**Background**

A chain of household shops wants an accordion peg rack: a wall rack of crossed slats with pegs, for coats, hats, scarves and bags, that opens sideways to suit the wall. It is for people in rented or small homes who don't know beforehand how wide a space they have. It is sold folded in a slim pack.

**Goals**

- At least eight pegs.
- Any width from 300 to 800 mm between the outermost pegs, set by hand without tools and with a pull of no more than 40 N.
- The empty rack keeps its width while it is held up and the wall is marked, and still does so after a dry winter.
- It carries 5 kg on any peg and 15 kg in all, and keeps its set width when hung and loaded.
- A heavy bag on an end peg must not unhook it.
- No screw heads in the fronts of the slats or pegs.

**Constraints**

- Folded, it fits within 90 by 420 by 40 mm. It stands no more than 40 mm off the wall when hung.
- Mass under 350 g.
- The user fixes it with 4 mm round-head wood screws (DIN 7996) in wall plugs, bought separately and driven from the front.
- Used indoors, in heated halls, with damp coats.
- 50,000 a year. This is a cheap article, so cost weighs heavily in every choice.
- The maker is a wood and bamboo household goods factory. It works with stock drills and cutters, and assembles by hand at benches with simple jigs and power screwdrivers.

# The design

**What the loads and the pack ask for**

The rack has to grow from a 90 mm pack to 800 mm between its outer pegs. I take 50 N on any peg and 150 N in all. The hard cases are the widest setting, where the lattice leans most, and a full load on a few badly placed pegs. Dry winters matter too, because a wooden joint that is merely clamped goes slack as it shrinks.

**Three diamonds, 175 mm between pivots**

With n diamonds, pivot pitch p and each slat leaning at an angle a from upright, the outer pegs are 2np sin a apart. Slat ends 15 mm beyond the pivots leave room for a pitch of at most 195 mm in the 420 mm pack.

Two diamonds then reach 4 × 195 = 780 mm even when flat, and have only seven pivots for pegs. Four diamonds of 20 mm slats fold to about 101 mm, which is too wide. Three diamonds give ten pivots, so ten pegs.

A pitch of 175 mm leaves about 40 mm of the pack's length free and reaches 800 mm at a lean of 50°. A pitch of 150 mm would need 63°, and the inward pull on the wall fixings grows with the tangent of that angle.

The slats lie in two layers, all leaning one way in front and the other way behind. Each layer has two long slats with three pivots (380 mm) and two short ones with two (205 mm). Equal pitch everywhere lets the whole lattice move as one. Neighbouring slats of a layer meet edge to edge at 3.3° and again at 86.7°, so the lattice needs no separate stops. When closed, the pegs stand 20 mm apart and are 15.7 mm wide, so they clear each other.

**Slats of laminated bamboo, 20 by 7.5 mm**

The worst bending comes from 50 N on each of two neighbouring pegs, the end one and the outer one below it. At 800 mm the middle pivot of a long slat sees 100 N × 0.76 × 0.175 m = 13.3 N m. The weakest section is a front slat at its 9.5 mm peg hole, with a modulus of 438 mm³. That gives 30 MPa, against about 85 MPa for laminated bamboo.

Slats 10 mm thick would add some 80 g and break the mass limit. Beech would carry the load as well, but bamboo's fibres run straight along each strip, which suits a slat this slender.

One section serves all eight slats: glued board, ripped and moulded on four sides. They are sawn to length, then a router drills the holes and rounds the ends. All holes of a slat are drilled from one zero, because unequal pitches would bind the lattice.

**The peg is also the nut**

The front may show no screws, so each pivot screw comes from behind, through the rear slat and into the peg. If that screw alone held the peg, a squeeze of 120 N on an 11 mm root would resist 120 × 5.5 = 0.66 N m, while 50 N at the tip applies 50 × 18 = 0.9 N m. The peg would rock.

So each peg has a 9.4 mm tenon, 7.1 mm long, glued into a through hole in the front slat. Its firmness no longer depends on the screw. The tenon bends at 11 MPa by its shoulder, and presses on the hole's wall with about 16 MPa at most.

The peg stands 18 mm out and flares from 11 mm to 15.7 mm at its rounded rim, to keep loops on. A 25 mm peg would bring the rack to nearly 42 mm off the wall. Pegs are turned from bamboo rod, grain along the axis. The tenon faces outward from the chuck, so tenon, shoulder, cone and pilot hole come from one chucking.

**Friction that survives drying**

Only the rear slat turns, in a 4.3 mm hole on the screw's 4 mm shank. A plain washer would lose its squeeze as the bamboo dries and beds in. A DIN 137 B wave washer follows the movement. It lies on the tenon's end, 0.4 mm down in the front slat's hole, which centres it, and leaves only 0.2 mm between the layers.

The driver runs each screw in until the washer is flat, then backs it off 20°. I estimate 120 to 470 N of squeeze, and so 0.3 to 1.1 N m of friction per pivot. Each of the ten pivots turns through twice the change of lean, so at 800 mm the hands feel 20 × 1.1 / (6 × 0.175 × 0.65) = 32 N at most.

Holding the empty rack takes only 3 N × 0.175 m × 0.76 / 20 = 0.02 N m per pivot. Drying and bedding in may cut the squeeze to about a third, which should still be enough.

The screws are bought 4 by 25 mm countersunk wood screws. They enter the pegs by 17.2 mm, or 15.5 mm under the hangers. A 30 mm screw would end 2.9 mm from the peg's tip. A drop of wood glue stops them unwinding but yields to a screwdriver, so a slack pivot can be taken up.

**Hanging at any width**

Holes in the slats would tilt with them and lie among the pegs. Instead, two steel plates swivel under the heads of the outer top pivot screws. They fold down behind the slats in the pack and stand upright on the wall at any width.

A keyhole would be quicker to hang, but the end pegs lie outside the hangers by a quarter of the hangers' spacing. There, 50 N lifts the far hanger with 12.5 N, less 1.5 N for the rack's weight. That could bring a keyhole's eye up to the screw head. So the wall holes are closed 4.5 mm ones. The first lies 22 mm from the pivot, 7 mm beyond the slat tips, where a driver reaches it from the front.

One hole per hanger would not keep the width. With 150 N on the three lowest pegs at 800 mm, each hanger is pulled inward with 150 × 1.18 / 2 = 88 N. At 0.3 N m a pivot, friction holds 20 × 0.3 / (4 × 0.175 × 0.65) = 13 N, and less after a dry winter. That would leave 75 N × 0.022 m = 1.6 N m to the grip of a single screw in a plug, which is too much to count on. If the hangers slipped, the rack would settle up to 50 mm narrower.

So each hanger has a second hole, 30 mm above the first, and can't turn. Even without friction, the upper screw takes 88 × 22 / 30 = 65 N sideways and the lower one 88 + 65 = 153 N, and the plate bends at only 35 MPa. The plugs must bear that as well as the weight. The play in these holes alone lets the outer pegs close in by less than 4 mm. The price is a longer plate, and two more screws and plugs for the user.

The plates are S355 strip, 1.5 mm thick, pierced and blanked in one stroke, countersunk, tumbled and zinc plated. At 100,000 a year, one flat die pays.

**Order of assembly**

1. Glue the pegs into the front slats, bare, so the glue meets bamboo. Then varnish them together.
2. Once the varnish has cured, lay the front slats in a jig, pegs down, and drop a washer into each hole.
3. Lay on the rear slats, then the hangers, pointing down their slats.
4. Put a drop of glue in each peg's pilot hole, then drive the screws and back them off.
5. Work the rack open and closed, fold it and pack it.

Everything after the varnish goes in from above.

**Check against the brief**

- **Pegs:** met, ten.
- **Width, 300 to 800 mm:** met, 60 to 1,048 mm between stops.
- **Folded size:** met, 81 by 379 by 34.7 mm.
- **Depth on the wall:** met, 34.7 mm.
- **Mass:** met, about 303 g (366 cm³ of bamboo at 0.7 g/cm³ is 256 g, and steel adds about 47 g).
- **Pull of 40 N or less:** to be tested; estimated at 32 N at most.
- **Empty rack keeps its width, also after a dry winter:** to be tested.
- **5 kg a peg, 15 kg in all:** the slats have ample margin; the glued pegs and the pivot screws are to be tested.
- **Keeps its width when loaded:** not shown yet. Two wall screws per hanger stop the hangers turning, given plugs that suit the wall, and their holes cost less than 4 mm. The play at the pivots and the slats' bending at 800 mm have still to be worked out and added.
- **End peg can't unhook it:** met, by the closed holes.
- **No screw heads in the fronts of slats or pegs:** met. The hangers' upper ends and the wall screws do show above the slats.
- **Wall screws:** met, 4 mm round-head, two per hanger, driven from the front.
- **Damp coats:** open. The hangers and washers are zinc plated, but the pivot screws must be ordered zinc plated too, the rear slats need a varnishing step and the pegs a moisture-resistant glue. Then the glue joints and the pull are to be tested damp.
- **Cost:** not costed; the price of parts and bench work at 50,000 a year must be worked out before release.

Two smaller trade-offs remain. The rack comes down only when its wall screws are taken out. At the hangers, the plate lifts the screw, so about 0.6 mm of thread runs inside the rear slat.

design.py (build123d, millimetres) builds the pieces and their assembly, and ends with product, the parts list, where each made piece names the folder of its shop programs. Its other words: bodies: what moves as one, the first standing still; joins: how the copies of a body hold; joints: a tree, each at 0 in the pose drawn; stops: copies that meet at the end of a range; loops: pins that close a linkage; order: each copy with the way it comes from, and how far; show: about six seconds of the product at work; stands: false if it is held, hung or bolted down; mounted: what a wall, door or bench holds; carries: the load of its use; yearly: how many are made in a year; spec: the ratings, loads, sizes and flows of such a product.

FILE: design.py
"""Accordion peg rack: eight bamboo slats in a scissor lattice, with a peg on each of its ten pivots.

Every piece is drawn with +z toward the wall; on slats and folded hangers +x runs down from the upper pivot.
"""
from math import asin, cos, degrees, radians, sin

from build123d import *


# Pivot screws: countersunk wood screws, threaded over two thirds; the rear slats turn on their plain shanks
SCREW_D, SCREW_L = 4, 25
HEAD_D, SINK_ANGLE, SUNK = 2 * SCREW_D, 90, 0.3  # the heads stay off the wall
SINK_D = HEAD_D + 2 * SUNK

# Wave washers to DIN 137 B between the layers keep the pivots' friction as the bamboo dries and beds in
WASHER_D, WASHER_BORE, WASHER_T = 9, 4.3, 0.5
WASHER_H = 0.6  # as fitted, from a free height of 1 or more
WASHER_SEAT = 0.4  # the tenon stops this short in its mortise, which centres the washer

# Slats
PITCH = 175
SLAT_W, SLAT_T, EDGE_R = 20, 7.5, 1
OVERHANG = 15  # from the end pivot to the slat's tip
LONG, SHORT = 3, 2  # pivots on a slat
LEAN = 11  # of each slat from upright
PIVOT_HOLE, MORTISE_D = SCREW_D + 0.3, 9.5  # through the rear and the front slats
FRONT_Y = -SLAT_T - WASHER_H + WASHER_SEAT  # the front slats' back face

# Pegs
PEG_L, ROOT_D, TIP_D, RIM_R = 18, 11, 16, 1
TENON_D, TENON_L = MORTISE_D - 0.1, SLAT_T - WASHER_SEAT  # glued into a front slat, so the peg can't rock or spin
LEAD_IN = 0.3
PILOT_D, PILOT_DEPTH = 3, 19  # from the tenon's end

# Hangers: two like plates that swivel on the outer top pivot screws, and are sold folded behind the slats
# In use they stand upright, each screwed to the wall through two closed holes, so that it can neither lift off nor turn
HANGER_W, HANGER_T = 15, 1.5
HANGER_PITCH = OVERHANG + 7  # to the first wall hole: the screw's head and its driver clear the slats' tips
WALL_PITCH = 30  # from the first wall hole to the second
HANGER_SUNK, HEAD_HOLE = 0.1, 6.4  # the seat of the pivot screw's head
HANGER_SINK_D = HEAD_D + 2 * HANGER_SUNK
WALL_HOLE = 4.5  # for a 4 mm round-head wood screw to DIN 7996

# Pivots, from the left: T1 to T3 on top, M1 to M4 in the middle, B1 to B3 below
STEP_X, STEP_Z = PITCH * sin(radians(LEAN)), PITCH * cos(radians(LEAN))
MID_Z = STEP_Z + (OVERHANG - SLAT_W / 2) * cos(radians(LEAN)) + SLAT_W / 2
PIVOTS = {f"{row}{i + 1}": Vector((2 * i + 1 - count) * STEP_X, 0, MID_Z + level * STEP_Z)
          for row, level, count in (("T", 1, 3), ("M", 0, 4), ("B", -1, 3)) for i in range(count)}
HUNG = ("T1", "T3")
CLOSED = degrees(asin(SLAT_W / PITCH)) / 2  # the lean at which neighbouring slats meet edge to edge


def slat(pivots, rear):
    span = (pivots - 1) * PITCH
    with BuildPart() as body:
        with BuildSketch(), Locations((span / 2, 0)):
            SlotOverall(span + 2 * OVERHANG, SLAT_W)
        extrude(amount=-SLAT_T)
        fillet(body.edges().filter_by(Plane.XY), EDGE_R)
        with Locations([(i * PITCH, 0) for i in range(pivots)]):
            if rear:
                CounterSinkHole(PIVOT_HOLE / 2, SINK_D / 2, counter_sink_angle=SINK_ANGLE)
            else:
                Hole(MORTISE_D / 2)
    return body.part


def make_long_front_slat():
    return slat(LONG, rear=False)


def make_short_front_slat():
    return slat(SHORT, rear=False)


def make_long_rear_slat():
    return slat(LONG, rear=True)


def make_short_rear_slat():
    return slat(SHORT, rear=True)


def make_peg():
    tip = -TENON_L - PEG_L
    with BuildPart() as peg:
        with BuildSketch(Plane.XZ):
            Polygon((0, 0), (0, tip), (TIP_D / 2, tip), (ROOT_D / 2, -TENON_L), (TENON_D / 2, -TENON_L), (TENON_D / 2, 0), align=None)
        revolve()
        fillet(peg.edges().sort_by(Axis.Z)[0], RIM_R)
        chamfer(peg.edges().sort_by(Axis.Z)[-1], LEAD_IN)
        Hole(PILOT_D / 2, PILOT_DEPTH)
    return peg.part


def make_hanger():
    span = HANGER_PITCH + WALL_PITCH
    with BuildPart() as plate:
        with BuildSketch(), Locations((span / 2, 0)):
            SlotCenterToCenter(span, HANGER_W)
        extrude(amount=HANGER_T)
        with Locations((0, 0, HANGER_T)):
            CounterSinkHole(HEAD_HOLE / 2, HANGER_SINK_D / 2, counter_sink_angle=SINK_ANGLE)
        with Locations((HANGER_PITCH, 0), (span, 0)):
            Hole(WALL_HOLE / 2)
    return plate.part


def make_wave_washer():
    with BuildPart() as washer:  # drawn flat
        with BuildSketch():
            Circle(WASHER_D / 2)
        extrude(amount=WASHER_T)
        Hole(WASHER_BORE / 2)
    return washer.part


def make_pivot_screw():
    r, point = SCREW_D / 2, 1.2 * SCREW_D
    with BuildPart() as screw:
        with BuildSketch(Plane.XZ):
            Polygon((0, 0), (0, -SCREW_L), (r / 10, -SCREW_L), (r, point - SCREW_L), (r, -r), (HEAD_D / 2, 0), align=None)
        revolve()
    return screw.part


def place(pivot, y, lean=LEAN):
    """On a pivot, y from the rear slats' back face, with +x along a slat that falls to the right by lean."""
    return Pos(PIVOTS[pivot]) * Pos(Y=y) * Rot(-90, 0, 90 - lean)


if __name__ == "__main__":
    assembly = Compound(children=[
        *[place(p, 0) * make_long_rear_slat() for p in ("T1", "T2")],  # Long rear slat
        *[place(p, 0) * make_short_rear_slat() for p in ("M1", "T3")],  # Short rear slat
        *[place(p, FRONT_Y, -LEAN) * make_long_front_slat() for p in ("T2", "T3")],  # Long front slat
        *[place(p, FRONT_Y, -LEAN) * make_short_front_slat() for p in ("T1", "M4")],  # Short front slat
        *[place(p, -SLAT_T - WASHER_H) * make_peg() for p in PIVOTS],  # Peg
        *[place(p, -SLAT_T - WASHER_T) * make_wave_washer() for p in PIVOTS],  # Wave washer
        *[place(p, 0) * make_hanger() for p in HUNG],  # Hanger
        *[place(p, HANGER_T - HANGER_SUNK if p in HUNG else -SUNK) * make_pivot_screw() for p in PIVOTS],  # Pivot screw
    ])

PEGS, WASHERS, SCREWS = ({p: f"{piece}-{i}" for i, p in enumerate(PIVOTS, 1)} for piece in ("Peg", "Wave washer", "Pivot screw"))
HANGERS = ["Hanger-1", "Hanger-2"]
REAR_SLATS = ["Short rear slat-1", "Long rear slat-1", "Long rear slat-2", "Short rear slat-2"]
FRONT_SLATS = {"Short front slat-1": ("T1", "M1"), "Long front slat-1": ("T2", "M2", "B1"),
               "Long front slat-2": ("T3", "M3", "B2"), "Short front slat-2": ("M4", "B3")}
BACK, FRONT, DOWN = [0, 1, 0], [0, -1, 0], [0, 0, -1]
SPREAD = [2 * (CLOSED - LEAN), 2 * (90 - CLOSED - LEAN)]
BAMBOO = {"material": "bamboo", "finish": "bamboo"}
STEEL = {"material": "structural steel S355", "finish": "zinc steel"}

STILL = WASHERS["T2"]  # the width is set off the wall, where every slat and hanger moves
BODIES = {
    "top middle washer": [STILL],
    **{f"rear {i}": [copy] for i, copy in enumerate(REAR_SLATS, 1)},
    **{f"front {i}": [copy] + [part for p in pivots for part in (PEGS[p], SCREWS[p], WASHERS[p]) if part != STILL]
       for i, (copy, pivots) in enumerate(FRONT_SLATS.items(), 1)},
    **{f"hanger {i}": [copy] for i, copy in enumerate(HANGERS, 1)},
}


def pin(pivot, y=-SLAT_T):
    return {"at": list(PIVOTS[pivot] + Vector(0, y, 0)), "axis": BACK}


def hinge(pivot, on, moves):
    """The washers' friction holds the empty rack; once it is screwed on, the wall holds its width."""
    rear = on if on.startswith("rear") else moves
    return {"name": pivot, "type": "hinge", "on": on, "moves": moves, **pin(pivot), "holds_by": [WASHERS[pivot], *BODIES[rear]]}


def swivel(name, pivot, on, moves):
    return {"name": name, "type": "hinge", "on": on, "moves": moves, **pin(pivot, 0), "holds_by": BODIES[moves] + BODIES[on]}


def pull_to(lean, seconds, hangers_up=False):
    """The hands set the width and keep the rows level."""
    swing = 180 + lean if hangers_up else 0
    return {"move": {"spread": 2 * (lean - LEAN), "level": lean - LEAN, "left swivel": swing, "right swivel": swing}, "seconds": seconds}


product = {
    "name": "Accordion peg rack",
    "yearly": 50000,
    "pieces": {
        "Long front slat": {"folder": "long_front_slat", **BAMBOO},
        "Short front slat": {"folder": "short_front_slat", **BAMBOO},
        "Long rear slat": {"folder": "long_rear_slat", **BAMBOO},
        "Short rear slat": {"folder": "short_rear_slat", **BAMBOO},
        "Peg": {"folder": "peg", **BAMBOO},
        "Hanger": {"folder": "hanger", **STEEL},
        "Pivot screw": {"bought": f"WOOD {SCREW_D}x{SCREW_L}"},
        "Wave washer": {"bought": f"DIN137 M{SCREW_D}", "finish": "zinc steel"},
    },
    "bodies": BODIES,
    # Wood glue on each tenon; a drop in the pilot keeps the screw from unwinding, but yields to a screwdriver
    "joins": [[PEGS[p], other, "glue"] for copy, pivots in FRONT_SLATS.items() for p in pivots for other in (copy, SCREWS[p])],
    "joints": [
        # The whole rack's turn about its top middle pivot; the hands hold it level, then the wall screws
        {"name": "level", "type": "hinge", "on": "top middle washer", "moves": "front 2", **pin("T2")},
        hinge("T2", "front 2", "rear 3") | {"name": "spread", "axis": FRONT, "range": SPREAD},
        hinge("M3", "rear 3", "front 3"),
        hinge("B3", "rear 3", "front 4"),
        hinge("M2", "front 2", "rear 2"),
        hinge("B1", "front 2", "rear 1"),
        hinge("T1", "rear 2", "front 1"),
        hinge("T3", "front 3", "rear 4"),
        swivel("left swivel", "T1", "rear 2", "hanger 1"),
        swivel("right swivel", "T3", "rear 4", "hanger 2"),
    ],
    "loops": [  # these three are friction pivots like the other seven
        {"between": ["front 1", "rear 1"], **pin("M1")},
        {"between": ["front 3", "rear 2"], **pin("B2")},
        {"between": ["front 4", "rear 4"], **pin("M4")},
    ],
    "stops": [{"joint": "spread", "at": end, "between": ["Long front slat-1", "Long front slat-2"]} for end in SPREAD],
    "order": [
        {"put": list(FRONT_SLATS)},  # in a jig
        {"put": list(PEGS.values()), "from": FRONT, "travel": 30},
        # Once glue and varnish have cured, the front slats lie pegs down and all the rest goes in from above
        {"put": list(WASHERS.values()), "from": BACK, "travel": 20},
        {"put": REAR_SLATS, "from": BACK, "travel": 30},
        {"put": HANGERS, "from": BACK, "travel": 20},
        # The driver runs each screw in until its washer lies flat, then backs it off 20 degrees
        {"put": list(SCREWS.values()), "from": BACK, "travel": 40},
    ],
    "show": [pull_to(CLOSED, 0.7), pull_to(60, 2), pull_to(35, 1), pull_to(35, 1, hangers_up=True), pull_to(LEAN, 1.5)],
    "stands": False,
    "mounted": HANGERS,  # by two wall screws each, which the user supplies; drawn folded
    "carries": [{"on": list(PEGS.values()), "newtons": 150}],
    "spec": {"size": [222, 35, 373], "grams": 310,
             "loads": [{"on": PEGS[p], "newtons": 50, "way": DOWN} for p in ("T3", "M1", "M4", "B2")]},
}
